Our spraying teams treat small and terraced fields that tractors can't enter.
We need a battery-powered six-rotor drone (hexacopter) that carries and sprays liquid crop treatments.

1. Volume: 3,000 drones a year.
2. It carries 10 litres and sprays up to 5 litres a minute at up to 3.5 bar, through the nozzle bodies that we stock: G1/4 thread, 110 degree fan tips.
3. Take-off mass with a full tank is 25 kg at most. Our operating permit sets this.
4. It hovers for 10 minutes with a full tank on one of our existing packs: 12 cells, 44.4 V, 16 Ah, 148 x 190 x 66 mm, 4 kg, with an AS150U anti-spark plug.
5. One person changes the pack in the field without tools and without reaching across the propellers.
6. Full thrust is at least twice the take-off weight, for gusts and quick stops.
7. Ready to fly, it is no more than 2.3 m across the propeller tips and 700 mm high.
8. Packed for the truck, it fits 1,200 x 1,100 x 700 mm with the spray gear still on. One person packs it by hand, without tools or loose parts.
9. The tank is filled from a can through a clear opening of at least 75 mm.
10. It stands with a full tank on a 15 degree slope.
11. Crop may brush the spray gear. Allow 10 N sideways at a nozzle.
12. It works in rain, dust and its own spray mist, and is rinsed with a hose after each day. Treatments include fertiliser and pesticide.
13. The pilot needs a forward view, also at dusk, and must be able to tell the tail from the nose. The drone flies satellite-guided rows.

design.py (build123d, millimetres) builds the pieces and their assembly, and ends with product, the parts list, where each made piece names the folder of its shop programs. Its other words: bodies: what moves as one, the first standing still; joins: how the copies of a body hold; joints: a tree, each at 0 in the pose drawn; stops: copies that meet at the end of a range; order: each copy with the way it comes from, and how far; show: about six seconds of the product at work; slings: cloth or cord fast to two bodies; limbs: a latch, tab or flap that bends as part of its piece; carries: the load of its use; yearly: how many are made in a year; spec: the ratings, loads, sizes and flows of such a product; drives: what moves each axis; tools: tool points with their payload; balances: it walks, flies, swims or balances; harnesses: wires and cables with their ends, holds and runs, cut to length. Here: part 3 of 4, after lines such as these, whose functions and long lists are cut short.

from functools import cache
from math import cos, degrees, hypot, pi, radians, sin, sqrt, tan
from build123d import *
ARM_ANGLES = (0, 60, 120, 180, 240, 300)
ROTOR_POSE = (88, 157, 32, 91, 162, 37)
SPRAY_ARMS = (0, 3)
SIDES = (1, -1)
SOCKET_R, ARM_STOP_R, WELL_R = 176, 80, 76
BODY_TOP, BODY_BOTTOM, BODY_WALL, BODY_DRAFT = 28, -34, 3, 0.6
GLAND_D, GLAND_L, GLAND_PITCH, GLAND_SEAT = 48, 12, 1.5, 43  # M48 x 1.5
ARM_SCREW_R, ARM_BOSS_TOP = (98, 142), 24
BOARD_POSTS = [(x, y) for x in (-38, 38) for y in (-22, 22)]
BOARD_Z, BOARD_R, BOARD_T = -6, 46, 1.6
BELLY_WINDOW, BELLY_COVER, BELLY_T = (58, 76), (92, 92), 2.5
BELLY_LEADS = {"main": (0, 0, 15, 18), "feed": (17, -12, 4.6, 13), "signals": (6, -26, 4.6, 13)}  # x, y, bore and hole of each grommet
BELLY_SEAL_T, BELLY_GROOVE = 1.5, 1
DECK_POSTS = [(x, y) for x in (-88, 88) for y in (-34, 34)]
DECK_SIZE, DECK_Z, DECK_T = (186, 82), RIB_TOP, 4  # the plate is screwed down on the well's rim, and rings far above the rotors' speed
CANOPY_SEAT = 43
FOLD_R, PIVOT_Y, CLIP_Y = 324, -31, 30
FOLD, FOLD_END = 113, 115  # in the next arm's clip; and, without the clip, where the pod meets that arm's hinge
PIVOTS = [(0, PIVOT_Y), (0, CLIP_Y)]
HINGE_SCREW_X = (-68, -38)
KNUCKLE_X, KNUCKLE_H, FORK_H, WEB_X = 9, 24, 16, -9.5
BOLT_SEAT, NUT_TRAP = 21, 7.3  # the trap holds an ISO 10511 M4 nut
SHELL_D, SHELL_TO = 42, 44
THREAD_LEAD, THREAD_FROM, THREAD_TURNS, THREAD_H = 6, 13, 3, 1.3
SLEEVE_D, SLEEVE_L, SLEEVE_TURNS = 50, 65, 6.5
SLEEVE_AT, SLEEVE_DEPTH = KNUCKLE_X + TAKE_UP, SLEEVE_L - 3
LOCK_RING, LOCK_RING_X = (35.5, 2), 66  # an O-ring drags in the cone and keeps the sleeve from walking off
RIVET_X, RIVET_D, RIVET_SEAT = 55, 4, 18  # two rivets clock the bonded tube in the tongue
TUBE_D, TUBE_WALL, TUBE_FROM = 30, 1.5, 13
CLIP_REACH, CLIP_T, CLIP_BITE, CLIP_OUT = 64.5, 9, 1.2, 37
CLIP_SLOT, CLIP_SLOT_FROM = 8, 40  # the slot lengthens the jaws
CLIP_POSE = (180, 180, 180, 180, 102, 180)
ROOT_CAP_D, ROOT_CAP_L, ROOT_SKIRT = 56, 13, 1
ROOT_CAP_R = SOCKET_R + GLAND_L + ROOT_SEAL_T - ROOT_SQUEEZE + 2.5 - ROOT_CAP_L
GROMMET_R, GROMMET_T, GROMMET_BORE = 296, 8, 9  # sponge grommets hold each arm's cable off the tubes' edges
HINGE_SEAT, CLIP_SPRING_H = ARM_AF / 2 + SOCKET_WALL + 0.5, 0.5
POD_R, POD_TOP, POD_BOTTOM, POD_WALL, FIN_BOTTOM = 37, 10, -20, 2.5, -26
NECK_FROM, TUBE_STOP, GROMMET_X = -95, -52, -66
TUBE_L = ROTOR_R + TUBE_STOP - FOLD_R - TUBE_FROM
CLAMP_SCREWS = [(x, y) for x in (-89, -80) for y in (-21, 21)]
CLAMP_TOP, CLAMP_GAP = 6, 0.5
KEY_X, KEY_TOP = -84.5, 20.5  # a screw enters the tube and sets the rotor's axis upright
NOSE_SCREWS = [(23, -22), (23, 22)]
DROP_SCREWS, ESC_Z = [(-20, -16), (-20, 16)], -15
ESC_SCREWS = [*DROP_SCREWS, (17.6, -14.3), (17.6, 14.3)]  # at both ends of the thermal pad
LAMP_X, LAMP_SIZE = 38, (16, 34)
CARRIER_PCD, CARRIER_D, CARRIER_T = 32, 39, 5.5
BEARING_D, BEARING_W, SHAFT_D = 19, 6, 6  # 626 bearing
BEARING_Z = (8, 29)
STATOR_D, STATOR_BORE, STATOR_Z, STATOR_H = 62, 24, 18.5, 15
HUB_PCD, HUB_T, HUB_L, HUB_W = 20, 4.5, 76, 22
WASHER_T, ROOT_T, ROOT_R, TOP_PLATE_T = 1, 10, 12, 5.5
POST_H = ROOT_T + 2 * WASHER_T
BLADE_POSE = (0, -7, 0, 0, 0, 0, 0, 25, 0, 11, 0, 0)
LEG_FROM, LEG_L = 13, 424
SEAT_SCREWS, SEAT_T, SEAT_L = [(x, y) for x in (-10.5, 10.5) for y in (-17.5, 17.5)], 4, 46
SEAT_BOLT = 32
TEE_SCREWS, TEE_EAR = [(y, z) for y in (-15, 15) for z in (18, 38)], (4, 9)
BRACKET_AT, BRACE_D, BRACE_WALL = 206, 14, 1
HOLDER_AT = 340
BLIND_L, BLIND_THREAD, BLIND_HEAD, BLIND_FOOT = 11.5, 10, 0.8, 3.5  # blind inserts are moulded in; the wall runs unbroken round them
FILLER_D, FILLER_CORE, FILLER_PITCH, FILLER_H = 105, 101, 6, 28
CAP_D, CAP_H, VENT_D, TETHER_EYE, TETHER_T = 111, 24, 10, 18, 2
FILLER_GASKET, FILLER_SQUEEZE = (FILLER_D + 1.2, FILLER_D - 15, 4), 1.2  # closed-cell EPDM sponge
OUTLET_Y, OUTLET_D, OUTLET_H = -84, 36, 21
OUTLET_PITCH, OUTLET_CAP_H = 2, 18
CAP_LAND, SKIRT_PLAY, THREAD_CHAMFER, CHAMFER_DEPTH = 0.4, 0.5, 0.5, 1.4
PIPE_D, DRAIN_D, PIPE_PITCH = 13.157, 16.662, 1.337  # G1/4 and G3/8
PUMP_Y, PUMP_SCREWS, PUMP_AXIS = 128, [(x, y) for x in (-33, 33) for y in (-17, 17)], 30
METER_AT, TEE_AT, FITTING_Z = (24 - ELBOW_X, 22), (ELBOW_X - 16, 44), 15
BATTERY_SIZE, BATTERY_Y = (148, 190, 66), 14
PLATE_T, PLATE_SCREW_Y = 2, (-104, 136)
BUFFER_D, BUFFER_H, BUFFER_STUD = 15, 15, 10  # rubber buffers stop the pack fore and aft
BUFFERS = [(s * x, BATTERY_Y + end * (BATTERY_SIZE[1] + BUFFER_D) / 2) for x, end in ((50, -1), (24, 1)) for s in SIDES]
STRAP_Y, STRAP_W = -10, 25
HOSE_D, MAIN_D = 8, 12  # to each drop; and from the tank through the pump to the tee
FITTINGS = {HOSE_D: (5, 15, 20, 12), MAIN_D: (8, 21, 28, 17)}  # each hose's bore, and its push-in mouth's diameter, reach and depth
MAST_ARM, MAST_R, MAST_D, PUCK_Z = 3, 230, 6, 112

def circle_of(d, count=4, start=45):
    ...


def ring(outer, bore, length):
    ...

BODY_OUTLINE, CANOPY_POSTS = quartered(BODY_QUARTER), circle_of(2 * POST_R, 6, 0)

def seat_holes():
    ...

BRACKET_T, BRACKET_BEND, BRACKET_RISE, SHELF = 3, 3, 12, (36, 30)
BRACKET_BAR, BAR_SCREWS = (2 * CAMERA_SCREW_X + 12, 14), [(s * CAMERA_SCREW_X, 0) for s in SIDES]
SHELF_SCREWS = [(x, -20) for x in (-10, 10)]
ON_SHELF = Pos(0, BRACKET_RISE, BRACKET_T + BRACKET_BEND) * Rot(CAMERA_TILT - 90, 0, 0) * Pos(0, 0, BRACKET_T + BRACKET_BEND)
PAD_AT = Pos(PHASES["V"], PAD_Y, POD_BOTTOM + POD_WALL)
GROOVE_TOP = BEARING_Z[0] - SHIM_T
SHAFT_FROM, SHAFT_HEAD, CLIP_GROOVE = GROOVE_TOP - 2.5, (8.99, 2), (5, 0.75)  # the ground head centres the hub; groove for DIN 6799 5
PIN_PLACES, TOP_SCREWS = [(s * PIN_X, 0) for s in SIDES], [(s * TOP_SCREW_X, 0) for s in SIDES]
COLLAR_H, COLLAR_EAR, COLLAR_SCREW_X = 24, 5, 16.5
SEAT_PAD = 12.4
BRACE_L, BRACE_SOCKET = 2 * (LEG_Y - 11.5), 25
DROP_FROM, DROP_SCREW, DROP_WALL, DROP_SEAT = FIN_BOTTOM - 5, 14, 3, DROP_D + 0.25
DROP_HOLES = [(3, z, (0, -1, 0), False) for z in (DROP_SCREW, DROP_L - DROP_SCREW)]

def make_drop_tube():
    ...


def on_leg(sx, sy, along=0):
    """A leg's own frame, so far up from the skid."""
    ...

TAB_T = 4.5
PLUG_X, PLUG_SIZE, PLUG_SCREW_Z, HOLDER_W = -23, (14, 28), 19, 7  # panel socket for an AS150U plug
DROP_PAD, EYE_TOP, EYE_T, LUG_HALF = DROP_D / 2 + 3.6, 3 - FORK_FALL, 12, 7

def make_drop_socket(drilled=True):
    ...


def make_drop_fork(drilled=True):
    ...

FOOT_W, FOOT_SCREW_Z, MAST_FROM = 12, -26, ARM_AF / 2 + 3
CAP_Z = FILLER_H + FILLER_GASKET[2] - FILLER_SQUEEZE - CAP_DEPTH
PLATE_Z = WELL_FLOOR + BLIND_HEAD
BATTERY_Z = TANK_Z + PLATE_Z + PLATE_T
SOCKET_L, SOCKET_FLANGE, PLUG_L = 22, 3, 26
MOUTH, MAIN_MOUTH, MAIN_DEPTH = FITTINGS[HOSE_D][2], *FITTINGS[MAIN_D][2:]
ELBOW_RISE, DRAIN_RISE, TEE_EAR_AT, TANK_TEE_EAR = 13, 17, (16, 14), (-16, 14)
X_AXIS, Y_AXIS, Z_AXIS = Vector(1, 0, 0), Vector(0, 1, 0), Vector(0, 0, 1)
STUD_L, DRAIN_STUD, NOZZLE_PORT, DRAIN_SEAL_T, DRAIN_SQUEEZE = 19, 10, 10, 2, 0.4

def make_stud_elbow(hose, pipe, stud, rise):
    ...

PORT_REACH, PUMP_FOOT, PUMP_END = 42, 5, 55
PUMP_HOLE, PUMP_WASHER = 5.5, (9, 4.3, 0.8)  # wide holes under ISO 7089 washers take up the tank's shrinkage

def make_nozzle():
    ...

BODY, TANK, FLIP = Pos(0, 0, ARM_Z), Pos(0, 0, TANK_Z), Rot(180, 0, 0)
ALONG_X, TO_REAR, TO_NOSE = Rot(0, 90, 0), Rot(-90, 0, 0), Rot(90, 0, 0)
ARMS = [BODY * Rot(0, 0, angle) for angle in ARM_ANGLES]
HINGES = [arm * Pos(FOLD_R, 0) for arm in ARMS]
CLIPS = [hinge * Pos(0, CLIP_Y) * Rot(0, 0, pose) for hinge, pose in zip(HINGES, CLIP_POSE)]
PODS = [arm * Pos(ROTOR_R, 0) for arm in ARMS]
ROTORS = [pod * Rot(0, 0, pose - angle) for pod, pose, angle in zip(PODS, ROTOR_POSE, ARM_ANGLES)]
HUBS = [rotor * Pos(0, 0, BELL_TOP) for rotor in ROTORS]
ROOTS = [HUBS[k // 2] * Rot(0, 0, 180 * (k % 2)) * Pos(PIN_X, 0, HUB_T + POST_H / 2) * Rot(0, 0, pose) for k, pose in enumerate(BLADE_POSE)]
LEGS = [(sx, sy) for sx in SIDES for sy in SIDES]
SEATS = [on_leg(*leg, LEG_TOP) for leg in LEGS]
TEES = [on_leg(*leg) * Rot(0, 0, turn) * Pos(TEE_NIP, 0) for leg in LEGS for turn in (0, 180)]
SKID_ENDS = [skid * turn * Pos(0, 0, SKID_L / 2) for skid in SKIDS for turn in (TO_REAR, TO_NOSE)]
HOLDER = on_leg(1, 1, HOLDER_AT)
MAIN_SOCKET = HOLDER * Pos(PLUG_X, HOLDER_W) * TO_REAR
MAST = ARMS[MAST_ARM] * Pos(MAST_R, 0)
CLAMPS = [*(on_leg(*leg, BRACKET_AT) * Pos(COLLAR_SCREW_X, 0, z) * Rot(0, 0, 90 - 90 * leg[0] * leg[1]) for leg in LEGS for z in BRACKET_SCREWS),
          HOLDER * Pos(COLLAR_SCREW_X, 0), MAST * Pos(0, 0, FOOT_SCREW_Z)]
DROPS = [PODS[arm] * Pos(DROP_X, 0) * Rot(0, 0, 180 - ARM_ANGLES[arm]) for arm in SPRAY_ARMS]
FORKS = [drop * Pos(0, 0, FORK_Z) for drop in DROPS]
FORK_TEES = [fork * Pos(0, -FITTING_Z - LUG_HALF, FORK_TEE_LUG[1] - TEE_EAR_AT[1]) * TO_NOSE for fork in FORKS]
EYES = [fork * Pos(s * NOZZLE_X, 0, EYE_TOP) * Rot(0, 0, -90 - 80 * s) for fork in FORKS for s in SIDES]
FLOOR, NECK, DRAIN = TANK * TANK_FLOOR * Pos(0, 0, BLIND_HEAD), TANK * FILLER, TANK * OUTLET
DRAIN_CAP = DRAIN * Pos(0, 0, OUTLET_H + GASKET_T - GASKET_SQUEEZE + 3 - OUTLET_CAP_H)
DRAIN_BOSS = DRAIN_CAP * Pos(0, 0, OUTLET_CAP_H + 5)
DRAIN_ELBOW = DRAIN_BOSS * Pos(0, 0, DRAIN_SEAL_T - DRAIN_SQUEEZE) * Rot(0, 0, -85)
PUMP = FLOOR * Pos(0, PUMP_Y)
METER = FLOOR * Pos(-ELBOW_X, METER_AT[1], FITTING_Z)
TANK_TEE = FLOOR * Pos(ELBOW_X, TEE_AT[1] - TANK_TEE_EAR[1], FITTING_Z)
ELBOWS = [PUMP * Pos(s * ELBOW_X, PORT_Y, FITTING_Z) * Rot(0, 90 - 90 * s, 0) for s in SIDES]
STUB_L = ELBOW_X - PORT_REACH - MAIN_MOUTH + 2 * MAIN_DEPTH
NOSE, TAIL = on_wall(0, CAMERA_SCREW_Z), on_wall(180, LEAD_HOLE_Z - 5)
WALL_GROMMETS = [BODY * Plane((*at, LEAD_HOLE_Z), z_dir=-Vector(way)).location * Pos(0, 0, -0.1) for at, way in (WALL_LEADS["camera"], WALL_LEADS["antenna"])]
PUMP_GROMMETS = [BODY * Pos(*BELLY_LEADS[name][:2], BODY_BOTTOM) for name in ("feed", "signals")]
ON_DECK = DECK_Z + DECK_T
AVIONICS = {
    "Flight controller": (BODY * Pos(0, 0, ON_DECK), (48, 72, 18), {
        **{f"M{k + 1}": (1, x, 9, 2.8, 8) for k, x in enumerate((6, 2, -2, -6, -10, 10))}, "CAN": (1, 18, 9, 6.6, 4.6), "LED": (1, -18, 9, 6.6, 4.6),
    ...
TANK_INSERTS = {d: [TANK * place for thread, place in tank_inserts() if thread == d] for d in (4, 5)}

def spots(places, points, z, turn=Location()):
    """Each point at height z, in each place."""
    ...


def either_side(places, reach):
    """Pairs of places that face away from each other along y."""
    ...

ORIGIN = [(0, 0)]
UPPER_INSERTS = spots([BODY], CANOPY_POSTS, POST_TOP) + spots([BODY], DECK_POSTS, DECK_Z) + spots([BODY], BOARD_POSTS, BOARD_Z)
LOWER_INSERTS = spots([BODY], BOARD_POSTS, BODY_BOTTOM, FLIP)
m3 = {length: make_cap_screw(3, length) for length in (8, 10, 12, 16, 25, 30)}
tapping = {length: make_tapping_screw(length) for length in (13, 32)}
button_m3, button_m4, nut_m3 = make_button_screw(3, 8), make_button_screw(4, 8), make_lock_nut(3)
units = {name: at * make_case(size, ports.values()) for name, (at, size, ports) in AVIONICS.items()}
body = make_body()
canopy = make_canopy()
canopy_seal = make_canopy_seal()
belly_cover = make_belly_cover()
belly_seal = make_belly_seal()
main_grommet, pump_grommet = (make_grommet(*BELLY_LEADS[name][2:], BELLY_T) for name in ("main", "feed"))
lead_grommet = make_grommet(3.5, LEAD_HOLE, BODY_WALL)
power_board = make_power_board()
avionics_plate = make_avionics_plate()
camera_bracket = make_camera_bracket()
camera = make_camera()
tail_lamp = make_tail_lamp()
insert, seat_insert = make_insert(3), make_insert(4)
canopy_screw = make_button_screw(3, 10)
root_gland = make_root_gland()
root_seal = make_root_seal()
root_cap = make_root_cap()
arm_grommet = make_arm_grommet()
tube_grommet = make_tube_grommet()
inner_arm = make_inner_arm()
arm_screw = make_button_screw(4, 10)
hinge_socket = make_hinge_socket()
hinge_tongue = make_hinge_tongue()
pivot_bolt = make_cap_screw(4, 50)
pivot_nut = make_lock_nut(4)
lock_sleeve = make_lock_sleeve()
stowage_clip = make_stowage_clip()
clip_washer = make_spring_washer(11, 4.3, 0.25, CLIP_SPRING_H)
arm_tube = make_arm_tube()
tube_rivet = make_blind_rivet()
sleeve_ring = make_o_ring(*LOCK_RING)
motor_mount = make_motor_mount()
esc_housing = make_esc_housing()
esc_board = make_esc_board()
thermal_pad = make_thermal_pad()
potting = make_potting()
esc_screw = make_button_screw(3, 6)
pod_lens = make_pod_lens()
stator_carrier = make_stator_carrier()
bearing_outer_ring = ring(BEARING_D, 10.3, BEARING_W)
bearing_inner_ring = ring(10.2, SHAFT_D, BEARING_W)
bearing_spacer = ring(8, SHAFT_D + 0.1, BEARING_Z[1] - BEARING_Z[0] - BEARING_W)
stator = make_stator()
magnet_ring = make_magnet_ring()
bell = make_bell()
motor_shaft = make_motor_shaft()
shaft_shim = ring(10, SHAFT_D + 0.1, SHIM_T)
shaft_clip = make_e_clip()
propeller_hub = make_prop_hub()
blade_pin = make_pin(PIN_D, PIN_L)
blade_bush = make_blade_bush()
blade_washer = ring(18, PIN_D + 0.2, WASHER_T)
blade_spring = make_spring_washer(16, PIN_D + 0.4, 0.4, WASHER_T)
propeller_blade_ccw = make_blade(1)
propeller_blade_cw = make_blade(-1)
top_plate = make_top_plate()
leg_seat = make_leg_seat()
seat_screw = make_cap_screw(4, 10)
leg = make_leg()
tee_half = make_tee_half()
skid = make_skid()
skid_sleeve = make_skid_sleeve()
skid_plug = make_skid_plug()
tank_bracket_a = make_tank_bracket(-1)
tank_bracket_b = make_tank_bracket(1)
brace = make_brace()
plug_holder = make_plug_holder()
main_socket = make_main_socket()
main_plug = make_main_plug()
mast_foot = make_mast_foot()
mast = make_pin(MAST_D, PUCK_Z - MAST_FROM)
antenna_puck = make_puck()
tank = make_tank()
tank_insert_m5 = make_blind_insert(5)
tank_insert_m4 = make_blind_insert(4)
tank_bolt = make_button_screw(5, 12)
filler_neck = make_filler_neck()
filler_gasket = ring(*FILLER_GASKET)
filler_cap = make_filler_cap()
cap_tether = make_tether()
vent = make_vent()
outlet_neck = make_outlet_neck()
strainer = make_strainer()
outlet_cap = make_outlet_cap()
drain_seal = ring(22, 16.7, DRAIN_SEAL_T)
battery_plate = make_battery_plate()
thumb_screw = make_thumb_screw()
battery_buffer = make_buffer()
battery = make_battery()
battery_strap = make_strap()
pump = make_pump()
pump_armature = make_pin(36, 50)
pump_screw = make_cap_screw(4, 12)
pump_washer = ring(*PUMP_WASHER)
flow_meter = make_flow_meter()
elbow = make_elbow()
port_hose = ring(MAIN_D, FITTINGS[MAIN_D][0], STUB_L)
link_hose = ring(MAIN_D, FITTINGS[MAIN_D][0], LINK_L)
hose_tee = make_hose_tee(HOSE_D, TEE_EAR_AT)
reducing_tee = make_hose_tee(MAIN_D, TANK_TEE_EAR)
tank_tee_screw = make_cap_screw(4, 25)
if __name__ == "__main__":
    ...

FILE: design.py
    stud_elbow = make_stud_elbow(HOSE_D, PIPE_D, STUD_L, ELBOW_RISE)
    drain_elbow = make_stud_elbow(MAIN_D, DRAIN_D, DRAIN_STUD, DRAIN_RISE)
    drop_socket = make_drop_socket()
    drop_tube = make_drop_tube()
    drop_fork = make_drop_fork()
    nozzle_seal = ring(12.6, 5, 3.8)
    nozzle = make_nozzle()
    assembly = Compound(children=[
        BODY * body,  # Body-1
        BODY * canopy,  # Canopy-1
        BODY * Pos(0, 0, BODY_TOP) * canopy_seal,  # Canopy seal-1
        BODY * Pos(0, 0, BODY_BOTTOM) * belly_cover,  # Belly cover-1
        BODY * Pos(*BELLY_LEADS["main"][:2], BODY_BOTTOM) * main_grommet,  # Main grommet-1
        *[at * pump_grommet for at in PUMP_GROMMETS],  # Pump grommet
        BODY * Pos(0, 0, BODY_BOTTOM - BELLY_GROOVE) * belly_seal,  # Belly seal-1
        *[at * lead_grommet for at in WALL_GROMMETS],  # Lead grommet
        BODY * Pos(0, 0, BOARD_Z) * power_board,  # Power board-1
        BODY * Pos(0, 0, DECK_Z) * avionics_plate,  # Avionics plate-1
        units["Flight controller"],  # Flight controller-1
        units["Power module"],  # Power module-1
        units["Receiver"],  # Receiver-1
        units["CAN hub"],  # CAN hub-1
        NOSE * camera_bracket,  # Camera bracket-1
        NOSE * ON_SHELF * camera,  # Camera-1
        TAIL * tail_lamp,  # Tail lamp-1
        *[at * insert for at in UPPER_INSERTS + LOWER_INSERTS],  # Insert
        *[at * seat_insert for at in spots([BODY], seat_holes(), BODY_BOTTOM, FLIP)],  # Seat insert
        *[at * canopy_screw for at in spots([BODY], CANOPY_POSTS, CANOPY_SEAT)],  # Canopy screw
        *[at * m3[10] for at in spots([BODY], DECK_POSTS, ON_DECK)],  # Plate screw
        *[at * m3[8] for at in spots([BODY], BOARD_POSTS, BOARD_Z + BOARD_T)],  # Board screw
        *[at * m3[8] for at in spots([BODY], BOARD_POSTS, BODY_BOTTOM - BELLY_T, FLIP)],  # Belly screw
        *[at * m3[12] for at in spots([NOSE], BAR_SCREWS, BRACKET_T)],  # Nose screw
        *[at * nut_m3 for at in spots([NOSE], BAR_SCREWS, 0.2 - BODY_WALL, FLIP)],  # Nose nut
        *[at * button_m3 for at in spots([NOSE * ON_SHELF], SHELF_SCREWS, -BRACKET_T, FLIP)],  # Camera screw
        *[at * root_gland for at in spots(ARMS, [(SOCKET_R, 0)], 0, ALONG_X)],  # Root gland
        *[at * root_seal for at in spots(ARMS, [(SOCKET_R + GLAND_L, 0)], 0, ALONG_X)],  # Root seal
        *[at * root_cap for at in spots(ARMS, [(ROOT_CAP_R, 0)], 0, ALONG_X)],  # Root cap
        *[at * inner_arm for at in spots(ARMS, [(ARM_STOP_R, 0)], 0)],  # Inner arm
        *[at * arm_grommet for at in spots(ARMS, [(GROMMET_R - GROMMET_T / 2, 0)], 0, ALONG_X)],  # Arm grommet
        *[at * arm_screw for at in spots(ARMS, [(r, 0) for r in ARM_SCREW_R], ARM_BOSS_TOP)],  # Arm screw
        *[at * hinge_socket for at in HINGES],  # Hinge socket
        *[at * button_m4 for at in spots(HINGES, [(x, 0) for x in HINGE_SCREW_X], HINGE_SEAT)],  # Hinge top screw
        *[at * button_m3 for at in either_side(spots(HINGES, [(x, 0) for x in HINGE_SCREW_X], 0), HINGE_SEAT)],  # Hinge side screw
        *[at * hinge_tongue for at in HINGES],  # Hinge tongue
        *[at * pivot_bolt for at in spots(HINGES, PIVOTS, BOLT_SEAT)],  # Pivot bolt
        *[at * pivot_nut for at in spots(HINGES, PIVOTS, -BOLT_SEAT, FLIP)],  # Pivot nut
        *[at * lock_sleeve for at in spots(HINGES, [(SLEEVE_AT, 0)], 0)],  # Lock sleeve
        *[at * stowage_clip for at in CLIPS],  # Stowage clip
        *[at * clip_washer for at in spots(HINGES, PIVOTS[1:], FORK_H - CLIP_SPRING_H)],  # Clip washer
        *[at * arm_tube for at in spots(HINGES, [(TUBE_FROM, 0)], 0, ALONG_X)],  # Arm tube
        *[at * tube_rivet for at in (hinge * turn * Pos(RIVET_X, 0, RIVET_SEAT) for hinge in HINGES for turn in (Location(), FLIP))],  # Tube rivet
        *[at * sleeve_ring for at in spots(HINGES, [(LOCK_RING_X, 0)], 0, ALONG_X)],  # Sleeve friction ring
        *[at * tube_grommet for at in spots(PODS, [(GROMMET_X - GROMMET_T / 2, 0)], 0, ALONG_X)],  # Tube grommet
        *[at * motor_mount for at in PODS],  # Motor mount
        *[at * esc_housing for at in PODS],  # ESC housing
        *[at * m3[12] for at in spots(PODS, CLAMP_SCREWS, CLAMP_TOP)],  # Pod clamp screw
        *[at * button_m4 for at in spots(PODS, [(KEY_X, 0)], KEY_TOP)],  # Pod key screw
        *[at * m3[25] for at in spots(PODS, NOSE_SCREWS, POD_BOTTOM, FLIP)],  # Pod screw
        *[at * esc_board for at in spots(PODS, ORIGIN, ESC_Z)],  # ESC board
        *[pod * PAD_AT * thermal_pad for pod in PODS],  # Thermal pad
        *[at * potting for at in PODS],  # Potting
        *[at * esc_screw for at in spots(PODS, ESC_SCREWS, ESC_Z + BOARD_T)],  # ESC screw
        *[at * pod_lens for at in spots(PODS, [(LAMP_X, 0)], POD_BOTTOM)],  # Pod lens
        *[at * stator_carrier for at in PODS],  # Stator carrier
        *[at * m3[8] for at in spots(PODS, circle_of(CARRIER_PCD), POD_TOP - POD_WALL, FLIP)],  # Carrier screw
        *[at * bearing_outer_ring for at in (pod * Pos(0, 0, z) for pod in PODS for z in BEARING_Z)],  # Bearing outer ring
        *[at * bearing_inner_ring for at in (pod * Pos(0, 0, z) for pod in PODS for z in BEARING_Z)],  # Bearing inner ring
        *[at * bearing_spacer for at in spots(PODS, ORIGIN, BEARING_Z[0] + BEARING_W)],  # Bearing spacer
        *[at * stator for at in PODS],  # Stator
        *[at * magnet_ring for at in ROTORS],  # Magnet ring
        *[at * bell for at in ROTORS],  # Bell
        *[at * motor_shaft for at in ROTORS],  # Motor shaft
        *[at * shaft_shim for at in spots(ROTORS, ORIGIN, GROOVE_TOP)],  # Shaft shim
        *[at * shaft_clip for at in spots(ROTORS, ORIGIN, GROOVE_TOP - CLIP_GROOVE[1] + 0.03)],  # Shaft clip
        *[at * propeller_hub for at in HUBS],  # Propeller hub
        *[at * m3[10] for at in spots(HUBS, circle_of(HUB_PCD), HUB_T)],  # Hub screw
        *[at * blade_pin for at in spots(HUBS, PIN_PLACES, 0.1)],  # Blade pin
        *[at * blade_washer for at in spots(ROOTS, ORIGIN, ROOT_T / 2)],  # Blade washer
        *[at * blade_spring for at in spots(ROOTS, ORIGIN, -ROOT_T / 2, FLIP)],  # Blade spring
        *[at * blade_bush for at in spots(ROOTS, ORIGIN, -ROOT_T / 2)],  # Blade bush
        *[at * propeller_blade_ccw for at in (root for k, root in enumerate(ROOTS) if k % 4 < 2)],  # Propeller blade CCW
        *[at * propeller_blade_cw for at in (root for k, root in enumerate(ROOTS) if k % 4 >= 2)],  # Propeller blade CW
        *[at * top_plate for at in spots(HUBS, ORIGIN, HUB_T + POST_H)],  # Top plate
        *[at * m3[12] for at in spots(HUBS, TOP_SCREWS, HUB_T + POST_H + TOP_PLATE_T)],  # Top plate screw
        *[at * leg_seat for at in SEATS],  # Leg seat
        *[at * seat_screw for at in spots([BODY], seat_holes(), BODY_BOTTOM - SEAT_T, FLIP)],  # Seat screw
        *[at * leg for at in (on_leg(*each, LEG_FROM) for each in LEGS)],  # Leg
        *[at * m3[30] for at in either_side(spots(SEATS, ORIGIN, -SEAT_BOLT), SEAT_PAD)[::2]],  # Leg bolt
        *[at * nut_m3 for at in either_side(spots(SEATS, ORIGIN, -SEAT_BOLT), SEAT_PAD)[1::2]],  # Leg nut
        *[at * tee_half for at in TEES],  # Tee half
        *[at * tapping[13] for at in (tee * Pos(TEE_EAR[0], y, z) * ALONG_X for tee in TEES for y, z in TEE_SCREWS if y > 0)],  # Tee screw
        *[at * skid for at in (end * FLIP for end in SKID_ENDS[::2])],  # Skid
        *[at * skid_sleeve for at in (end * FLIP for end in SKID_ENDS)],  # Skid sleeve
        *[at * skid_plug for at in SKID_ENDS],  # Skid plug
        *[at * tank_bracket_a for at in (on_leg(s, s, BRACKET_AT) for s in SIDES)],  # Tank bracket A
        *[at * tank_bracket_b for at in (on_leg(s, -s, BRACKET_AT) for s in SIDES)],  # Tank bracket B
        *[at * brace for at in (on_leg(s, 0, BRACKET_AT) * Pos(0, -BRACE_L / 2) * TO_REAR for s in SIDES)],  # Brace
        *[at * m3[16] for at in either_side(CLAMPS, COLLAR_EAR)[::2]],  # Collar screw
        *[at * nut_m3 for at in either_side(CLAMPS, COLLAR_EAR)[1::2]],  # Collar nut
        HOLDER * plug_holder,  # Plug holder-1
        MAIN_SOCKET * main_socket,  # Main socket-1
        MAIN_SOCKET * Pos(0, 0, SOCKET_FLANGE) * main_plug,  # Main plug-1
        *[at * tapping[13] for at in spots([MAIN_SOCKET], [(0, s * PLUG_SCREW_Z) for s in SIDES], SOCKET_FLANGE)],  # Socket screw
        MAST * mast_foot,  # Mast foot-1
        MAST * Pos(0, 0, MAST_FROM) * mast,  # Mast-1
        MAST * Pos(0, 0, PUCK_Z) * antenna_puck,  # Antenna puck-1
        TANK * tank,  # Tank-1
        *[at * tank_insert_m5 for at in TANK_INSERTS[5]],  # Tank insert M5
        *[at * tank_insert_m4 for at in TANK_INSERTS[4]],  # Tank insert M4
        *[at * tank_bolt for at in spots(TANK_INSERTS[5], ORIGIN, BLIND_HEAD + TAB_T)],  # Tank bolt
        NECK * filler_neck,  # Filler neck-1
        NECK * Pos(0, 0, FILLER_H - FILLER_SQUEEZE) * filler_gasket,  # Filler gasket-1
        NECK * Pos(0, 0, CAP_Z) * filler_cap,  # Filler cap-1
        NECK * cap_tether,  # Cap tether-1
        NECK * Pos(0, 0, CAP_Z + CAP_H + TETHER_T + 0.4) * vent,  # Vent-1
        DRAIN * outlet_neck,  # Outlet neck-1
        DRAIN_CAP * Pos(0, 0, OUTLET_CAP_H - 3) * strainer,  # Strainer-1
        DRAIN_CAP * outlet_cap,  # Outlet cap-1
        DRAIN_BOSS * drain_seal,  # Drain seal-1
        TANK * Pos(0, 0, PLATE_Z) * battery_plate,  # Battery plate-1
        *[at * button_m4 for at in (TANK * Pos(0, PLATE_SCREW_Y[0], PLATE_Z + PLATE_T), FLOOR * Pos(*METER_AT, 3))],  # Tank screw
        TANK * Pos(0, PLATE_SCREW_Y[1], PLATE_Z + PLATE_T) * thumb_screw,  # Thumb screw-1
        *[at * battery_buffer for at in spots([TANK], BUFFERS, PLATE_Z + PLATE_T)],  # Battery buffer
        Pos(0, BATTERY_Y, BATTERY_Z) * battery,  # Battery-1
        Pos(0, STRAP_Y) * battery_strap,  # Battery strap-1
        PUMP * pump,  # Pump-1
        PUMP * Pos(0, -4, PUMP_AXIS) * TO_REAR * pump_armature,  # Pump armature-1
        *[at * pump_washer for at in spots([PUMP], PUMP_SCREWS, PUMP_FOOT)],  # Pump washer
        *[at * pump_screw for at in spots([PUMP], PUMP_SCREWS, PUMP_FOOT + PUMP_WASHER[2])],  # Pump screw
        METER * flow_meter,  # Flow meter-1
        *[at * elbow for at in ELBOWS],  # Elbow
        *[at * port_hose for at in spots(ELBOWS, [(MAIN_DEPTH - MAIN_MOUTH - STUB_L, 0)], 0, ALONG_X)],  # Port hose
        *[at * link_hose for at in spots(ELBOWS, [(0, MAIN_DEPTH - MAIN_MOUTH)], 0, TO_NOSE)],  # Link hose
        *[at * hose_tee for at in FORK_TEES],  # Hose tee
        TANK_TEE * reducing_tee,  # Reducing tee-1
        TANK_TEE * Pos(*TANK_TEE_EAR, 3) * tank_tee_screw,  # Tank tee screw-1
        *[at * tapping[32] for at in spots(FORK_TEES, [TEE_EAR_AT], 3)],  # Fork tee screw
        *[at * stud_elbow for at in EYES],  # Stud elbow
        DRAIN_ELBOW * drain_elbow,  # Drain elbow-1
        *[at * drop_socket for at in spots(DROPS, ORIGIN, FIN_BOTTOM)],  # Drop socket
        *[at * m3[10] for at in spots([PODS[arm] for arm in SPRAY_ARMS], DROP_SCREWS, DROP_FROM, FLIP)],  # Drop screw
        *[at * drop_tube for at in FORKS],  # Drop tube
        *[at * button_m3 for at in (fork * Pos(0, DROP_PAD, z) * TO_REAR for fork in FORKS for _, z, _, _ in DROP_HOLES)],  # Drop tube screw
        *[at * drop_fork for at in FORKS],  # Drop fork
        *[at * nozzle_seal for at in spots(EYES, ORIGIN, -EYE_T - NOZZLE_PORT)],  # Nozzle seal
        *[at * nozzle for at in spots(EYES, ORIGIN, -EYE_T)],  # Nozzle
    ])


# The product

NYLON, BLACK, PAINTED, ANODISED, BRIGHT = "PA6-GF30", "#1b1c1f plastic", "#17181b paint", "#17181b anodised", "stainless steel"


def made(name, material=NYLON, finish=BLACK, **more):
    return {name: {"folder": name.lower().replace(" ", "_"), "material": material, "finish": finish, **more}}

def bought(what, material, finish, grams, **more):
    return {"bought": what, "material": material, "finish": finish, "grams": grams, **more}


def standard(size, *names, finish=BRIGHT):
    return {name: {"bought": size, "finish": finish} for name in names}


def thread(male, d, pitch, z0, z1, x=0, y=0):
    return {"male": male, "d": d, "pitch": pitch, "from": [x, y, z0], "to": [x, y, z1]}


MOTOR = "frameless outrunner motor 6215, 24 slots 28 poles, 180 rpm/V, 44.4 V 2400 W, sensorless"
PUMP_UNIT = "diaphragm pump 5 L/min, 3.5 bar, with brushless motor 44.4 V 60 W, driver and bracket"
PIECES = {
    **made("Body"), **made("Canopy", "ASA", "#0a62e6 plastic"), **made("Canopy seal", "foam", "black rubber"), **made("Belly cover"), **made("Belly seal", "foam", "black rubber"),
    **made("Power board", "FR4", "green plastic"), **made("ESC board", "FR4", "green plastic"),
    **made("Avionics plate", "phenolic laminate"), **made("Battery plate", "phenolic laminate"),
    **made("Camera bracket", "aluminium 5052-H32", ANODISED),
    **made("Root gland", threads=[thread(True, GLAND_D, GLAND_PITCH, 4, GLAND_L - THREAD_CHAMFER)]),
    **made("Root cap", threads=[thread(False, GLAND_D, GLAND_PITCH, ROOT_SKIRT, 8.8)]),
    **made("Root seal", "rubber EPDM", "black rubber"), **made("Arm grommet", "foam", "black rubber"), **made("Tube grommet", "foam", "black rubber"),
    **made("Inner arm", "aluminium 6063-T6", ANODISED), **made("Hinge socket"), **made("Hinge tongue"), **made("Lock sleeve", finish="#26282c plastic"), **made("Stowage clip"),
    **made("Motor mount", "aluminium A380", PAINTED), **made("ESC housing", "aluminium A380", PAINTED), **made("Pod lens", "PC", "clear"),
    **made("Stator carrier", "aluminium 6061-T6", "aluminium"), **made("Bell", "aluminium A380", PAINTED), **made("Motor shaft", "stainless steel 420", BRIGHT),
    **made("Propeller hub", "aluminium 6061-T6", ANODISED), **made("Top plate", "aluminium 6061-T6", "#777b82 anodised"),
    **made("Propeller blade CCW", finish="#686b74 plastic"), **made("Propeller blade CW", finish="#686b74 plastic"),
    **made("Leg seat"), **made("Tee half"), **made("Tank bracket A"), **made("Tank bracket B"), **made("Plug holder"), **made("Mast foot"), **made("Drop socket"), **made("Drop fork"),
    **made("Leg", "aluminium 6061-T6", ANODISED), **made("Skid", "aluminium 6061-T6", ANODISED), **made("Brace", "aluminium 6061-T6", ANODISED),
    **made("Drop tube", "aluminium 6061-T6", ANODISED), **made("Skid sleeve", "foam", "#25272c plastic"),
    **made("Tank", "HDPE", "#eceee9 plastic"),
    **made("Filler neck", "HDPE"), **made("Filler cap", "HDPE"), **made("Filler gasket", "foam", "black rubber"),
    **made("Outlet neck", "HDPE", "#eceee9 plastic", threads=[thread(True, OUTLET_D, OUTLET_PITCH, 7, OUTLET_H - THREAD_CHAMFER)]),
    **made("Outlet cap", "HDPE", threads=[thread(False, OUTLET_D, OUTLET_PITCH, 0, 12.8)]),
    "Arm tube": bought("roll-wrapped carbon fibre tube 30 x 27, cut to length and jig-drilled", "carbon fibre", "#2b2d33 plastic", 66),
    "Mast": bought("carbon fibre rod 6, cut to length", "carbon fibre", BLACK, 4),
    "Stator": bought(MOTOR, "electrical steel", "copper", 215), "Magnet ring": bought(MOTOR, "steel", PAINTED, 105),
    "Thermal pad": bought("self-adhesive silicone thermal pad 26 x 32", "silicone", "grey rubber", 4),
    "Potting": bought("clear two-part silicone potting resin", "silicone", "clear", 20),
    "Tube rivet": bought("dome-head blind rivet 4 x 8", "stainless steel 304", BRIGHT, 1, set=True),
    "Flight controller": bought("crop-spraying flight controller with IMU, barometer and extended DShot telemetry, 5 V 3 W", "aluminium", ANODISED, 90),
    "Power module": bought("power module 44.4 V to 5 V 3 A, fused", "aluminium", ANODISED, 45),
    "Receiver": bought("2.4 GHz radio and video receiver 5 V 2 W", "ABS", "#3a3d44 plastic", 30),
    "CAN hub": bought("CAN hub with fused 12 V supply, 44.4 V", "ABS", BLACK, 50),
    "Antenna puck": bought("GNSS antenna with compass 5 V", "ASA", "white plastic", 45),
    "Camera": bought("nose camera with two LED lamps 12 V 4 W", "aluminium", "#2f3136 paint", 85, threads=[thread(False, 3, 0.5, 0, 6, *at) for at in SHELF_SCREWS]),
    "Tail lamp": bought("status LED module with lens 5 V 0.5 W", "PC", "white plastic", 8),
    "Battery": bought("LiPo battery 12S 44.4 V 16 Ah with protection board and thermistor", "lithium polymer", "#d9dbdc plastic", 4000),
    "Battery strap": bought("hook-and-loop webbing strap 25", "fabric", "#141414 plastic", 25, flexible=True),
    "Main socket": bought("AS150U anti-spark panel socket 150 A", "PA6", "#e8a81c plastic", 22), "Main plug": bought("AS150U battery plug 150 A", "PA6", "#e8a81c plastic", 20),
    "Main grommet": bought("rubber grommet, bore 15", "rubber EPDM", "black rubber", 2), "Pump grommet": bought("slit rubber grommet, bore 4.6", "rubber EPDM", "black rubber", 1),
    "Skid plug": bought("ribbed rubber tube plug 20", "rubber EPDM", "black rubber", 3.5),
    "Cap tether": bought("rubber cap tether with collar for a 105 neck", "rubber EPDM", "black rubber", 13),
    "Vent": bought("snap-in tank breather valve", "PP", BLACK, 5), "Strainer": bought("mesh strainer with EPDM gasket rim", "rubber EPDM", "black rubber", 3),
    "Pump": bought(PUMP_UNIT, NYLON, BLACK, 300), "Pump armature": bought(PUMP_UNIT, "steel", "steel", 90),
    "Flow meter": bought("turbine flow meter 5 V, push-in 12", "acetal (POM)", BLACK, 42),
    "Elbow": bought("push-in elbow 12", "acetal (POM)", BLACK, 18), "Hose tee": bought("push-in tee 8 with mounting boss", "acetal (POM)", BLACK, 13),
    "Stud elbow": bought("push-in swivel elbow 8, G1/4 long stud", "acetal (POM)", BLACK, 10, threads=[thread(True, PIPE_D, PIPE_PITCH, 0, -STUD_L)]),
    "Drain elbow": bought("push-in swivel elbow 12, G3/8", "acetal (POM)", BLACK, 18, threads=[thread(True, DRAIN_D, PIPE_PITCH, 0, -DRAIN_STUD)]),
    "Reducing tee": bought("push-in reducing tee 8-12-8 with mounting boss", "acetal (POM)", BLACK, 19),
    "Battery buffer": bought("rubber buffer 15 x 15 with stud M4 x 10", "rubber EPDM", "black rubber", 6, threads=[thread(True, 4, 0.7, 0, -BUFFER_STUD)]),
    "Nozzle": bought("nozzle body G1/4 with anti-drip valve and 110 degree fan tip", "acetal (POM)", BLACK, 32, threads=[thread(False, PIPE_D, PIPE_PITCH, 0, -NOZZLE_PORT)]),
    "Port hose": bought("PU hose 12 x 8, for the pump's ports", "TPU", "clear", 3.3, tube=MAIN_D), "Link hose": bought("PU hose 12 x 8, for meter and tee", "TPU", "clear", 3.1, tube=MAIN_D),
    **{f"Tank insert M{d}": bought(f"blind hexagon mould-in insert M{d}", "stainless steel 304", BRIGHT, d - 1.5, threads=[thread(False, d, pitch, BLIND_HEAD, -BLIND_THREAD)])
       for d, pitch in ((4, 0.7), (5, 0.8))},
    "Thumb screw": bought("knurled thumb screw M4 x 8", "stainless steel 304", BRIGHT, 14, threads=[thread(True, 4, 0.7, 0, -8)]),
    **standard("INSERT M3x6", "Insert", finish="brass"), **standard("INSERT M4x8", "Seat insert", finish="brass"),
    **standard("BEARING 626", "Bearing outer ring", "Bearing inner ring"),
    **standard("DIN6799 5", "Shaft clip"), **standard("ORING 35.5x2", "Sleeve friction ring", finish="black rubber"),
    "Blade washer": bought("PTFE thrust washer 18 x 6.2 x 1", "PTFE", "white plastic", 0.5), "Blade bush": bought("sintered bronze bush 6 x 12 x 10", "sintered bronze", "brass", 5.7),
    "Clip washer": bought("curved spring washer 11 x 4.3 x 0.25, 1.1 high when free, 60 N/mm", "stainless steel 304", BRIGHT, 0.2),
    "Blade spring": bought("curved spring washer 16 x 6.4 x 0.4, 1.5 high when free, 130 N/mm", "stainless steel 304", BRIGHT, 0.6),
    "Blade pin": bought("hardened and ground dowel pin 6 x 20", "stainless steel 420", BRIGHT, 4.4),
    "Bearing spacer": bought("ground spacer sleeve 6.1 x 8 x 15", "stainless steel 304", BRIGHT, 2.5),
    "Shaft shim": bought("shim washer 6 x 10, chosen from 0.3 to 0.7 thick to take up the end play", "stainless steel 304", BRIGHT, 0.2),
    "Nozzle seal": bought("EPDM sealing washer 12.6 x 5 x 3.8", "rubber EPDM", "black rubber", 0.5),
    "Drain seal": bought("EPDM sealing washer 22 x 16.7 x 2", "rubber EPDM", "black rubber", 0.4),
    "Lead grommet": bought("slit rubber grommet, bore 3.5", "rubber EPDM", "black rubber", 0.7),
    **standard("ISO4762 M3x8", "Board screw", "Belly screw", "Carrier screw"), **standard("ISO4762 M3x10", "Plate screw", "Hub screw", "Drop screw"), **standard("ISO4762 M4x10", "Seat screw"),
    **standard("ISO4762 M3x12", "Pod clamp screw", "Top plate screw", "Nose screw"), **standard("ISO4762 M3x16", "Collar screw"), **standard("ISO4762 M3x25", "Pod screw"),
    **standard("ISO4762 M3x30", "Leg bolt"), **standard("ISO4762 M4x12", "Pump screw"), **standard("ISO4762 M4x25", "Tank tee screw"), **standard("ISO4762 M4x50", "Pivot bolt"),
    **standard("ISO7380 M3x6", "ESC screw"), **standard("ISO7380 M3x8", "Camera screw", "Hinge side screw", "Drop tube screw"), **standard("ISO7380 M3x10", "Canopy screw"),
    **standard("ISO7380 M4x8", "Hinge top screw", finish="blackened steel"), **standard("ISO7380 M4x8", "Tank screw", "Pod key screw"),
    **standard("ISO7380 M4x10", "Arm screw"), **standard("ISO7380 M5x12", "Tank bolt"),
    **standard("TAPPING 2.9x13", "Tee screw", "Socket screw"), **standard("TAPPING 2.9x32", "Fork tee screw"),
    **standard("ISO10511 M3", "Leg nut", "Collar nut", "Nose nut"), **standard("ISO10511 M4", "Pivot nut"), **standard("ISO7089 M4", "Pump washer"),
}


def point(place, x=0, y=0, z=0):
    return [round(v, 3) for v in (place * Pos(x, y, z)).position]


def heading(place, x=0, y=0, z=0):
    return [round(v, 6) for v in ((place * Pos(x, y, z)).position - place.position).normalized()]


def some(name, index=0, each=1):
    """The copies of a piece that belong to the unit of that index."""
    return [f"{name}-{index * each + k + 1}" for k in range(each)]


def one(name, index=0):
    return f"{name}-{index + 1}"


def put(copies, place=Location(), x=0, y=0, z=0, **more):
    """A step of the order: the copies come from (x, y, z) away, in the frame of that place."""
    step = {"put": [copies] if isinstance(copies, str) else copies}
    return step | ({"from": heading(place, x, y, z), "travel": hypot(x, y, z)} if x or y or z else {}) | more


def group(name, steps, place=Location(), **way):
    return [{"group": name, "steps": steps}, put(f"@{name}", place, **way)]


def blades(k):
    return some("Propeller blade CW" if k % 2 else "Propeller blade CCW", k // 2, 2)


def arm_order(k):
    arm, n = ARMS[k], k + 1
    bolts, nuts, side_screws = some("Pivot bolt", k, 2), some("Pivot nut", k, 2), some("Hinge side screw", k, 4)
    lower, upper = map(list, zip(some("Bearing outer ring", k, 2), some("Bearing inner ring", k, 2)))
    bell = [put(one("Bell", k)), put(one("Motor shaft", k), z=45), put(one("Magnet ring", k), z=-45)]
    motor = [put(one("Stator carrier", k)), put(lower, z=-15), put(one("Bearing spacer", k), z=25), put(upper, z=15), put(one("Stator", k), z=30),
             put(one("Motor mount", k), z=-30), put(some("Carrier screw", k, 4), z=-25), *group(f"bell {n}", bell, z=45), put(one("Shaft shim", k), z=-12), put(one("Shaft clip", k), ROTORS[k], x=-9)]
    tube = [put(one("Hinge tongue", k)), put(one("Sleeve friction ring", k), arm, x=12), put(one("Arm tube", k), arm, x=65),
            *(put(rivet, z=s * 15) for rivet, s in zip(some("Tube rivet", k, 2), SIDES))]
    # All leads are soldered to the loose board and trimmed; then the housing closes round it, and it is potted
    housing = [put(one("ESC housing", k)), put(one("Pod lens", k), z=-15), put(one("Thermal pad", k), z=25)]
    esc = [put(one("ESC board", k)), *group(f"housing {n}", housing, z=-25), put(some("ESC screw", k, 4), z=25), put(one("Potting", k), in_place="poured")]
    steps = [put(one("Inner arm", k)), put(one("Arm grommet", k), arm, x=25), put(one("Hinge socket", k), arm, x=80),
             put(some("Hinge top screw", k, 2), z=15), put(side_screws[::2], arm, y=15), put(side_screws[1::2], arm, y=-15),
             *group(f"tube {n}", tube, arm, y=-60), put(bolts[0], z=60), put(nuts[0], z=-15),
             put(one("Lock sleeve", k), arm, x=TUBE_L + 10, lead=THREAD_LEAD, at=point(HINGES[k])), put(one("Tube grommet", k), arm, x=25),
             put(one("Stowage clip", k), arm, y=30), put(one("Clip washer", k), arm, y=20), put(bolts[1], z=60), put(nuts[1], z=-15),
             *group(f"controller {n}", esc, z=-30), *group(f"motor {n}", motor, z=30), put(one("Pod key screw", k), z=15),
             put(some("Pod clamp screw", k, 4), z=25), put(some("Pod screw", k, 2), z=-35)]
    if k == MAST_ARM:
        steps += [put("Mast foot-1", arm, x=-170), put("Collar screw-10", arm, y=25), put("Collar nut-10", arm, y=-15)]
    return [put(one("Root gland", k), arm, x=15), put(one("Root seal", k), arm, x=15), put(one("Root cap", k), arm, x=20),
            *group(f"arm {n}", steps, arm, x=120), put(some("Arm screw", k, 2), z=25)]


def propeller_order(k):
    """The spring lies under the root, so that lift presses the blade flat on its thrust washer."""
    moulded = [step for blade, bush in zip(blades(k), some("Blade bush", k, 2)) for step in group(f"moulded {bush}", [put(bush), put(blade, z=15)], z=30)]
    return [*group(f"hub {k + 1}", [put(one("Propeller hub", k)), put(some("Blade pin", k, 2), z=25)], z=20), put(some("Hub screw", k, 4), z=30), put(some("Blade spring", k, 2), z=25),
            *moulded, put(some("Blade washer", k, 2), z=20), put(one("Top plate", k), z=15), put(some("Top plate screw", k, 2), z=20)]


def collar_order(index):
    return [put(one("Collar screw", index), CLAMPS[index], y=25), put(one("Collar nut", index), CLAMPS[index], y=-10)]


def gear_order(side):
    leg = on_leg(SIDES[side], 0)
    halves, screws, sleeves, plugs = some("Tee half", side, 4), some("Tee screw", side, 8), some("Skid sleeve", side, 2), some("Skid plug", side, 2)
    holder = [put("Plug holder-1"), put("Main socket-1", y=35), put(some("Socket screw", 0, 2), y=20)]
    brace = [put(one("Brace", side)), put(one("Tank bracket A", side), leg, y=25), put(one("Tank bracket B", side), leg, y=-25)]
    skid = [put(one("Skid", side)), *(put(copy, y=s * 150) for pair in (sleeves, plugs) for copy, s in zip(pair, SIDES))]
    return [put(some("Leg", side, 2), leg, z=-50), put(some("Leg bolt", side, 2), leg, y=40), put(some("Leg nut", side, 2), leg, y=-12),
            *([*group("holder", holder, leg, z=-HOLDER_AT - 20), *collar_order(8)] if side == 0 else []),
            *group(f"brace {side + 1}", brace, leg, z=-BRACKET_AT - 20), *(step for index in range(4) for step in collar_order(4 * side + index)),
            put(halves[1::2], leg, x=-25), *group(f"skid {side + 1}", skid, leg, x=40), put(halves[::2], leg, x=25),
            put(screws[:2] + screws[4:6], leg, x=25), put(screws[2:4] + screws[6:], leg, x=-25)]


def drop_order(index):
    drop = DROPS[index]
    fork = [put(one("Drop fork", index)), put(some("Stud elbow", index, 2), z=30), put(some("Nozzle seal", index, 2), z=-20), put(some("Nozzle", index, 2), z=-20),
            put(one("Drop tube", index), z=35), put(one("Drop tube screw", 2 * index), drop, y=15), put(one("Hose tee", index), drop, y=-20), put(one("Fork tee screw", index), drop, y=-40)]
    return [put(one("Drop socket", index), z=-20), put(some("Drop screw", index, 2), z=-50), *group(f"drop {index + 1}", fork, z=-50), put(one("Drop tube screw", 2 * index + 1), drop, y=15)]


def tank_order():
    pump = [put(["Pump-1", "Pump armature-1"]), *(put(one(name, k), PUMP, x=s * 30) for k, s in enumerate(SIDES) for name in ("Port hose", "Elbow")),
            put(some("Link hose", 0, 2), PUMP, y=-25), put(["Reducing tee-1", "Flow meter-1"], PUMP, y=-25)]
    # The tank leaves its mould with the inserts shut into its wall
    # The tether's rubber ring is stretched over the neck
    return [put(["Tank-1", *MOULDED_IN]), put("Filler neck-1", NECK, z=20),
            *(put(copy, z=-30) for copy in ("Outlet neck-1", "Strainer-1", "Outlet cap-1", "Drain seal-1", "Drain elbow-1")),
            *group("cap", [put("Filler cap-1"), put("Filler gasket-1", NECK, z=-30)], NECK, z=30, lead=FILLER_PITCH, at=point(NECK)), put("Cap tether-1", in_place="threaded"), put("Vent-1", NECK, z=20),
            *group("pump", pump, FLOOR, z=30), put(some("Pump washer", 0, 4), FLOOR, z=70), put([*some("Pump screw", 0, 4), "Tank screw-2", "Tank tee screw-1"], FLOOR, z=70),
            put("Battery plate-1", z=40), put(["Tank screw-1", "Thumb screw-1", *some("Battery buffer", 0, len(BUFFERS))], z=25)]


SIX = range(len(ARM_ANGLES))
INSERTS = some("Insert", 0, len(UPPER_INSERTS + LOWER_INSERTS)) + some("Seat insert", 0, len(seat_holes()))
MOULDED_IN = [insert for d, places in TANK_INSERTS.items() for insert in some(f"Tank insert M{d}", 0, len(places))]
ORDER = [
    put("Body-1"), put(INSERTS[:len(UPPER_INSERTS)], z=50), put(INSERTS[len(UPPER_INSERTS):], z=-15), put("Power board-1", z=50), put(some("Board screw", 0, 4), z=55),
    *group("belly", [put("Belly cover-1"), put("Main grommet-1", z=-12), put("Belly seal-1", z=10)], z=-15), put(some("Belly screw", 0, 4), z=-15),
    put(some("Leg seat", 0, 4), z=-15), put(some("Seat screw", 0, 16), z=-14), *gear_order(0), *gear_order(1),
    *(step for k in SIX for step in arm_order(k)),
    *group("tank", tank_order(), z=-300), *(put(one("Tank bolt", k), path=[[0, 0, 14], [0, sy * 30, 0], [sx * 250, 0, 0]]) for k, (sx, sy) in enumerate(LEGS)), *drop_order(0), *drop_order(1),
    *group("camera", [put("Camera bracket-1"), put("Camera-1", NOSE * ON_SHELF, z=15), put(some("Camera screw", 0, 2), NOSE * ON_SHELF, z=-9)], NOSE, z=20),
    put(some("Nose screw", 0, 2), NOSE, z=13), put(some("Nose nut", 0, 2), path=[[9 * way for way in heading(NOSE, z=-1)], [0, 0, -70], [0, -300, 0]]),
    put("Tail lamp-1", TAIL, z=15), put("Mast-1", z=30), put("Antenna puck-1", z=20),
    put("Avionics plate-1", z=20), put(some("Plate screw", 0, 4), z=20), put([one(name) for name in AVIONICS], z=20),
    *(put(one("Lead grommet", k), place, z=8) for k, place in enumerate(WALL_GROMMETS)), put(some("Pump grommet", 0, 2), z=-8),
    put("Canopy seal-1", z=30), put("Canopy-1", z=40), put(some("Canopy screw", 0, 6), z=20),
    *(step for k in SIX for step in propeller_order(k)),
    put("Battery-1", path=[[0, 0, BUFFER_H + 4], [0, 280, 0]]), put("Battery strap-1", in_place="tied"), put("Main plug-1", y=25)]

# Screws into metal get medium thread locker, and every nut is a lock nut.
# Each bell is balanced with its magnet ring to G6.3, by putty between the vanes; blades are trimmed and paired to 4 g mm
# Neutral silicone covers the main lead's joints and fills its grommet round the two wires
JOINS = [
    *([insert, "Body-1", "press"] for insert in INSERTS), ["Canopy seal-1", "Body-1", "glue"], ["Belly seal-1", "Belly cover-1", "glue"],
    ["Tail lamp-1", "Body-1", "glue"], ["CAN hub-1", "Body-1", "glue"],
    *([one(name), "Avionics plate-1", "glue"] for name in list(AVIONICS)[:3]), *([grommet, "Belly cover-1", "snap"] for grommet in ("Main grommet-1", *some("Pump grommet", 0, 2))),
    *([grommet, "Body-1", "snap"] for grommet in some("Lead grommet", 0, 2)),
    ["Mast foot-1", one("Inner arm", MAST_ARM), "clamp"], ["Mast-1", "Mast foot-1", "glue"], ["Antenna puck-1", "Mast-1", "glue"],
    ["Plug holder-1", "Leg-1", "clamp"], ["Main plug-1", "Main socket-1", "press"],
    *([bracket, one("Leg", k), "clamp"] for k, bracket in enumerate(("Tank bracket A-1", "Tank bracket B-1", "Tank bracket B-2", "Tank bracket A-2"))),
    *([one("Tee half", k), tube, "clamp"] for k in range(8) for tube in (one("Leg", k // 2), one("Skid", k // 4))),
    *([one(name, k), one("Skid", k // 2), "press"] for k in range(4) for name in ("Skid sleeve", "Skid plug")),
    ["Filler neck-1", "Tank-1", "weld"], ["Outlet neck-1", "Tank-1", "weld"], ["Vent-1", "Filler cap-1", "snap"], ["Filler gasket-1", "Filler cap-1", "press"],
    *(["Battery strap-1", brace, "tie"] for brace in some("Brace", 0, 2)), ["Battery strap-1", "Battery-1", "tie"],
    *([one(hose, k), fitting, "press"] for k, far in enumerate(("Reducing tee-1", "Flow meter-1"))
      for hose, fitting in (("Port hose", "Pump-1"), ("Port hose", one("Elbow", k)), ("Link hose", one("Elbow", k)), ("Link hose", far)))]
BODIES = {"frame": ["Body-1"], "pump armature": ["Pump armature-1"], "filler cap": ["Filler cap-1", "Filler gasket-1", "Vent-1"]}
JOINTS = [{"name": "pump", "type": "hinge", "on": "frame", "moves": "pump armature", "at": point(PUMP, 0, 20, PUMP_AXIS), "axis": heading(PUMP, y=1)},
          {"name": "filler", "type": "screw", "on": "frame", "moves": "filler cap", "at": point(NECK, z=FILLER_H), "axis": heading(NECK, z=1), "pitch": FILLER_PITCH,
           "range": [0, 1080], "comes_out": True}]
DRIVES = [{"joint": "pump", "by": ["Pump-1", "Pump armature-1"], "rated": 0.15, "peak": 0.3, "speed": 18000}]
STOPS, LIMBS = [], []
JAW_ROOT, JAW_OPEN = CLIP_SLOT_FROM + CLIP_SLOT / 2, 3
# Off its thread a lock sleeve slides freely along the tube
UNLOCKED, BLADE_STOWED, BLADE_RANGE, CLIP_RANGE = 360 * SLEEVE_TURNS, 82, (-96, 122), (8, 181)
UP = [0, 0, 1]


def stowed(k):
    """The joint values that lay a propeller's blades back along its arm."""
    turn = (ARM_ANGLES[k] + 90 - ROTOR_POSE[k] + 90) % 180 - 90
    side = 1 if (ROTOR_POSE[k] + turn - ARM_ANGLES[k]) % 360 < 180 else -1
    return {f"rotor {k + 1}": turn * (1 - 2 * (k % 2)), f"blade {k + 1}a": side * BLADE_STOWED - BLADE_POSE[2 * k],
            f"blade {k + 1}b": -side * BLADE_STOWED - BLADE_POSE[2 * k + 1]}


for k in SIX:
    n, ahead = k + 1, (k - 1) % 6
    BODIES[f"arm {n}"] = [*(one(name, k) for name in ("Hinge tongue", "Arm tube", "Tube grommet", "Motor mount", "ESC housing", "ESC board", "Thermal pad", "Pod lens", "Stator carrier", "Stator",
                                                      "Potting", "Pod key screw", "Sleeve friction ring")),
                          *(copy for name, each in (("Pod clamp screw", 4), ("Pod screw", 2), ("ESC screw", 4), ("Tube rivet", 2), ("Carrier screw", 4), ("Bearing outer ring", 2)) for copy in some(name, k, each))]
    BODIES[f"sleeve {n}"], BODIES[f"clip {n}"] = [one("Lock sleeve", k)], [one("Stowage clip", k)]
    BODIES[f"rotor {n}"] = [*(one(name, k) for name in ("Bell", "Magnet ring", "Motor shaft", "Bearing spacer", "Shaft shim", "Shaft clip", "Propeller hub", "Top plate")),
                            *(copy for name, each in (("Bearing inner ring", 2), ("Hub screw", 4), ("Blade pin", 2), ("Blade washer", 2), ("Blade spring", 2), ("Top plate screw", 2)) for copy in some(name, k, each))]
    JOINS += [*([one(a, k), one(b, k), "glue"] for a, b in (("Arm tube", "Hinge tongue"), ("Stator", "Stator carrier"), ("Magnet ring", "Bell"), ("Pod lens", "ESC housing"), ("Thermal pad", "ESC housing"))),
              [one("Root gland", k), "Body-1", "glue"], [one("Potting", k), one("ESC housing", k), "glue"], *([rivet, one("Arm tube", k), "stake"] for rivet in some("Tube rivet", k, 2)),
              *([blade, bush, "overmould"] for blade, bush in zip(blades(k), some("Blade bush", k, 2))),
              *([one(a, k), one(b, k), "press"] for a, b in (("Motor shaft", "Bell"), ("Arm grommet", "Inner arm"), ("Tube grommet", "Arm tube"))),
              *([one(half, k), one("Arm tube", k), "clamp"] for half in ("Motor mount", "ESC housing")),
              *([copy, one(seat, k), how] for name, seat, how in (("Bearing outer ring", "Stator carrier", "glue"), ("Blade pin", "Propeller hub", "press")) for copy in some(name, k, 2))]
    # An arm starts to fold once its own sleeve is off; only the last of its swing needs the next arm folded and the blades laid back
    JOINTS += [{"name": f"fold {n}", "type": "hinge", "on": "frame", "moves": f"arm {n}", "at": point(HINGES[k], y=PIVOT_Y), "axis": [0, 0, -1], "range": [0, FOLD_END],
                "after": {**stowed(k), **stowed(ahead), **stowed((k - 2) % 6), f"lock {n}": UNLOCKED, f"lock {ahead + 1}": UNLOCKED, f"fold {ahead + 1}": 70,
                          f"clip {ahead + 1}": 180 - CLIP_POSE[ahead]}},
               {"name": f"lock {n}", "type": "screw", "on": f"arm {n}", "moves": f"sleeve {n}", "at": point(HINGES[k], x=SHELL_TO), "axis": heading(ARMS[k], x=1),
                "pitch": THREAD_LEAD, "range": [0, UNLOCKED], "comes_out": True, "holds_by": [one("Sleeve friction ring", k), one("Lock sleeve", k)]},
               {"name": f"clip {n}", "type": "hinge", "on": "frame", "moves": f"clip {n}", "at": point(HINGES[k], y=CLIP_Y), "axis": UP,
                "range": [end - CLIP_POSE[k] for end in CLIP_RANGE], "holds_by": [one("Clip washer", k), one("Stowage clip", k)]},
               {"name": f"rotor {n}", "type": "hinge", "on": f"arm {n}", "moves": f"rotor {n}", "at": point(PODS[k], z=STATOR_Z), "axis": [0, 0, 1 - 2 * (k % 2)]}]
    for j, letter in enumerate("ab"):
        BODIES[f"blade {n}{letter}"] = [blades(k)[j], one("Blade bush", 2 * k + j)]
        JOINTS.append({"name": f"blade {n}{letter}", "type": "hinge", "on": f"rotor {n}", "moves": f"blade {n}{letter}", "at": point(ROOTS[2 * k + j]), "axis": UP,
                       "range": sorted(end * (1 - 2 * (k % 2)) - BLADE_POSE[2 * k + j] for end in BLADE_RANGE),
                       "holds_by": [one("Blade spring", 2 * k + j), one("Blade bush", 2 * k + j)]})
    LIMBS += [{"name": f"jaw {n}{letter}", "of": one("Stowage clip", k), "box": [[JAW_ROOT, -CLIP_T, min(0, s * TUBE_D)], [CLIP_REACH + TUBE_D, CLIP_T, max(0, s * TUBE_D)]],
               "at": point(CLIPS[k], JAW_ROOT, 0, s * TUBE_D / 2), "axis": heading(CLIPS[k], y=-s), "range": [0, JAW_OPEN]} for s, letter in zip(SIDES, "ab")]
    DRIVES.append({"joint": f"rotor {n}", "by": [one("Stator", k), one("Magnet ring", k)], "rated": 1.5, "peak": 3, "speed": 36000})
    STOPS += [{"joint": f"fold {n}", "at": 0, "between": [one("Arm tube", k), one("Hinge socket", k)]},
              {"joint": f"fold {n}", "at": FOLD_END, "between": [one("Motor mount", k), one("Hinge socket", ahead)]}]
for index, k in enumerate(SPRAY_ARMS):
    BODIES[f"arm {k + 1}"] += [*(one(name, index) for name in ("Drop socket", "Drop tube", "Drop fork", "Hose tee", "Fork tee screw")),
                               *(copy for name in ("Drop screw", "Drop tube screw", "Stud elbow", "Nozzle seal", "Nozzle") for copy in some(name, index, 2))]


# Wiring
#   44.4 V   battery, main plug, power board: 75 A hovering full, 300 A for seconds. Pulling the main plug cuts every drive.
#            The pack's own protection guards this rail; the motors have no fuses, as one that blew would drop the aircraft.
#            J1 to J6: one motor controller each, 12.5 A hovering and 50 A at peak; each drives its motor's three phases and its lamp.
#            J8: CAN hub, J9: power module, 3 A fuses. J10: pump, 1.4 A, 4 A fuse.
#   5 V      power module, 3 A, to the flight controller, and from it to receiver, antenna, tail lamp and flow meter: 1.4 A in all.
#   12 V     CAN hub, fused, to the camera and its lamps: 0.35 A.
#   Signals  flight controller M1 to M6: throttle pulses, answered with each motor controller's current; pump: speed pulses; flow: meter pulses. The motors have no encoders or brakes.

def end(copy, by, place, at, out, row=(1, 0, 0), **more):
    return {"on": copy, "by": by, "at": point(place, *at), "out": heading(place, *out), "row": heading(place, *row), **more}


def port(unit, name, by, **more):
    place, size, ports = AVIONICS[unit]
    side, x, z, width, height = ports[name]
    return end(one(unit), by, place, (x, side * size[1] / 2, z), (0, side, 0), (width > height, 0, width < height), keyed="label", after="Flight controller-1", **more)


def outlet(ref, **more):
    return {"board": "Power board-1", "ref": ref, **more}


def hold(place, at, along, **how):
    return {"at": point(place, *at), "along": heading(place, *along), **how}


def wall_grommet(index):
    return hold(WALL_GROMMETS[index], (0, 0, -BODY_WALL / 2), -Z_AXIS, by=one("Lead grommet", index), after=one("Lead grommet", index))


def belly_grommet(index):
    return hold(PUMP_GROMMETS[index], (0, 0, -BELLY_T / 2), Z_AXIS, by=one("Pump grommet", index), after=one("Pump grommet", index))


def via(place, *points):
    return [point(place, *each) for each in points]


def straight(nets, size, a="a", b="b"):
    """Wires pin to pin, from (net, colour, amps)."""
    return [[net, f"{a}.{pin}", f"{b}.{pin}", f"{size} {colour}", amps] for pin, (net, colour, amps) in enumerate(nets, 1)]


def pair(net, amps):
    return [("GND", "black", amps), (net, "red", amps)]


def bus(amps, *signals):
    return [("+5V", "red", amps), *((net, colour, 0.01) for net, colour in zip(signals, ("yellow", "white", "green", "blue"))), ("GND", "black", amps)]


def lead(name, after, a, b, run, wires, cover=None, **holds):
    return {"name": name, "after": after, "ends": {"a": a, "b": b}, "holds": holds, "runs": [{"via": ["a", *run, "b"], **({"cover": cover} if cover else {})}], "wires": wires}


def hose(name, a, b, run, d=HOSE_D, **holds):
    return lead(name, "Drop tube screw-4", a, b, run, [], **holds) | {"cables": [{"kind": f"clear PU hose {d}x{FITTINGS[d][0]}", "d": d, "from": "a", "to": "b"}]}


def mouth(copy, place, way, reach=MOUTH):
    return end(copy, "fitting", place, way * reach, way, Z_AXIS)


def arm_harness(k):
    arm, pod, esc = ARMS[k], PODS[k], one("ESC board", k)
    x = AVIONICS["Flight controller"][2][f"M{k + 1}"][1]
    return {"name": f"Arm {k + 1}", "after": esc,
            "ends": {"power": outlet(f"J{k + 1}", after=f"@arm {k + 1}"), "signal": port("Flight controller", f"M{k + 1}", "Dupont 3"),
                     "supply": {"board": esc, "ref": "J1"}, "throttle": {"board": esc, "ref": "J3"}},
            "holds": {"root": hold(arm, (100, 0, 0), X_AXIS), "neck": hold(pod, (GROMMET_X, 0, 0), X_AXIS, by=one("Tube grommet", k)),
                      "mouth": hold(arm, (GROMMET_R, 0, 0), X_AXIS, by=one("Arm grommet", k))},
            "runs": [["power", 41, "root"], {"via": ["signal", (160, 115, 115, 160, 200, 200)[k], *via(BODY, (x, 66, 30), (2 * x, 56, 19)), point(arm, 62, 0, 15), "root"], "cover": "twisted"},
                     ["root", 196, "mouth"], {"via": ["mouth", 386, "neck"], "cover": "braid"}, ["neck", 54, point(pod, -45, 0, 0), "supply"],
                     ["neck", 48, point(pod, -45, 0, -4), "throttle"]],
            "wires": [["VBAT", "power.2", "supply.1", "AWG12 silicone red", 12.5], ["GND", "power.1", "supply.2", "AWG12 silicone black", 12.5],
                      ["THROTTLE", "signal.3", "throttle.1", "AWG26 silicone white", 0.01], ["GND", "signal.1", "throttle.2", "AWG26 silicone black", 0.01]]}
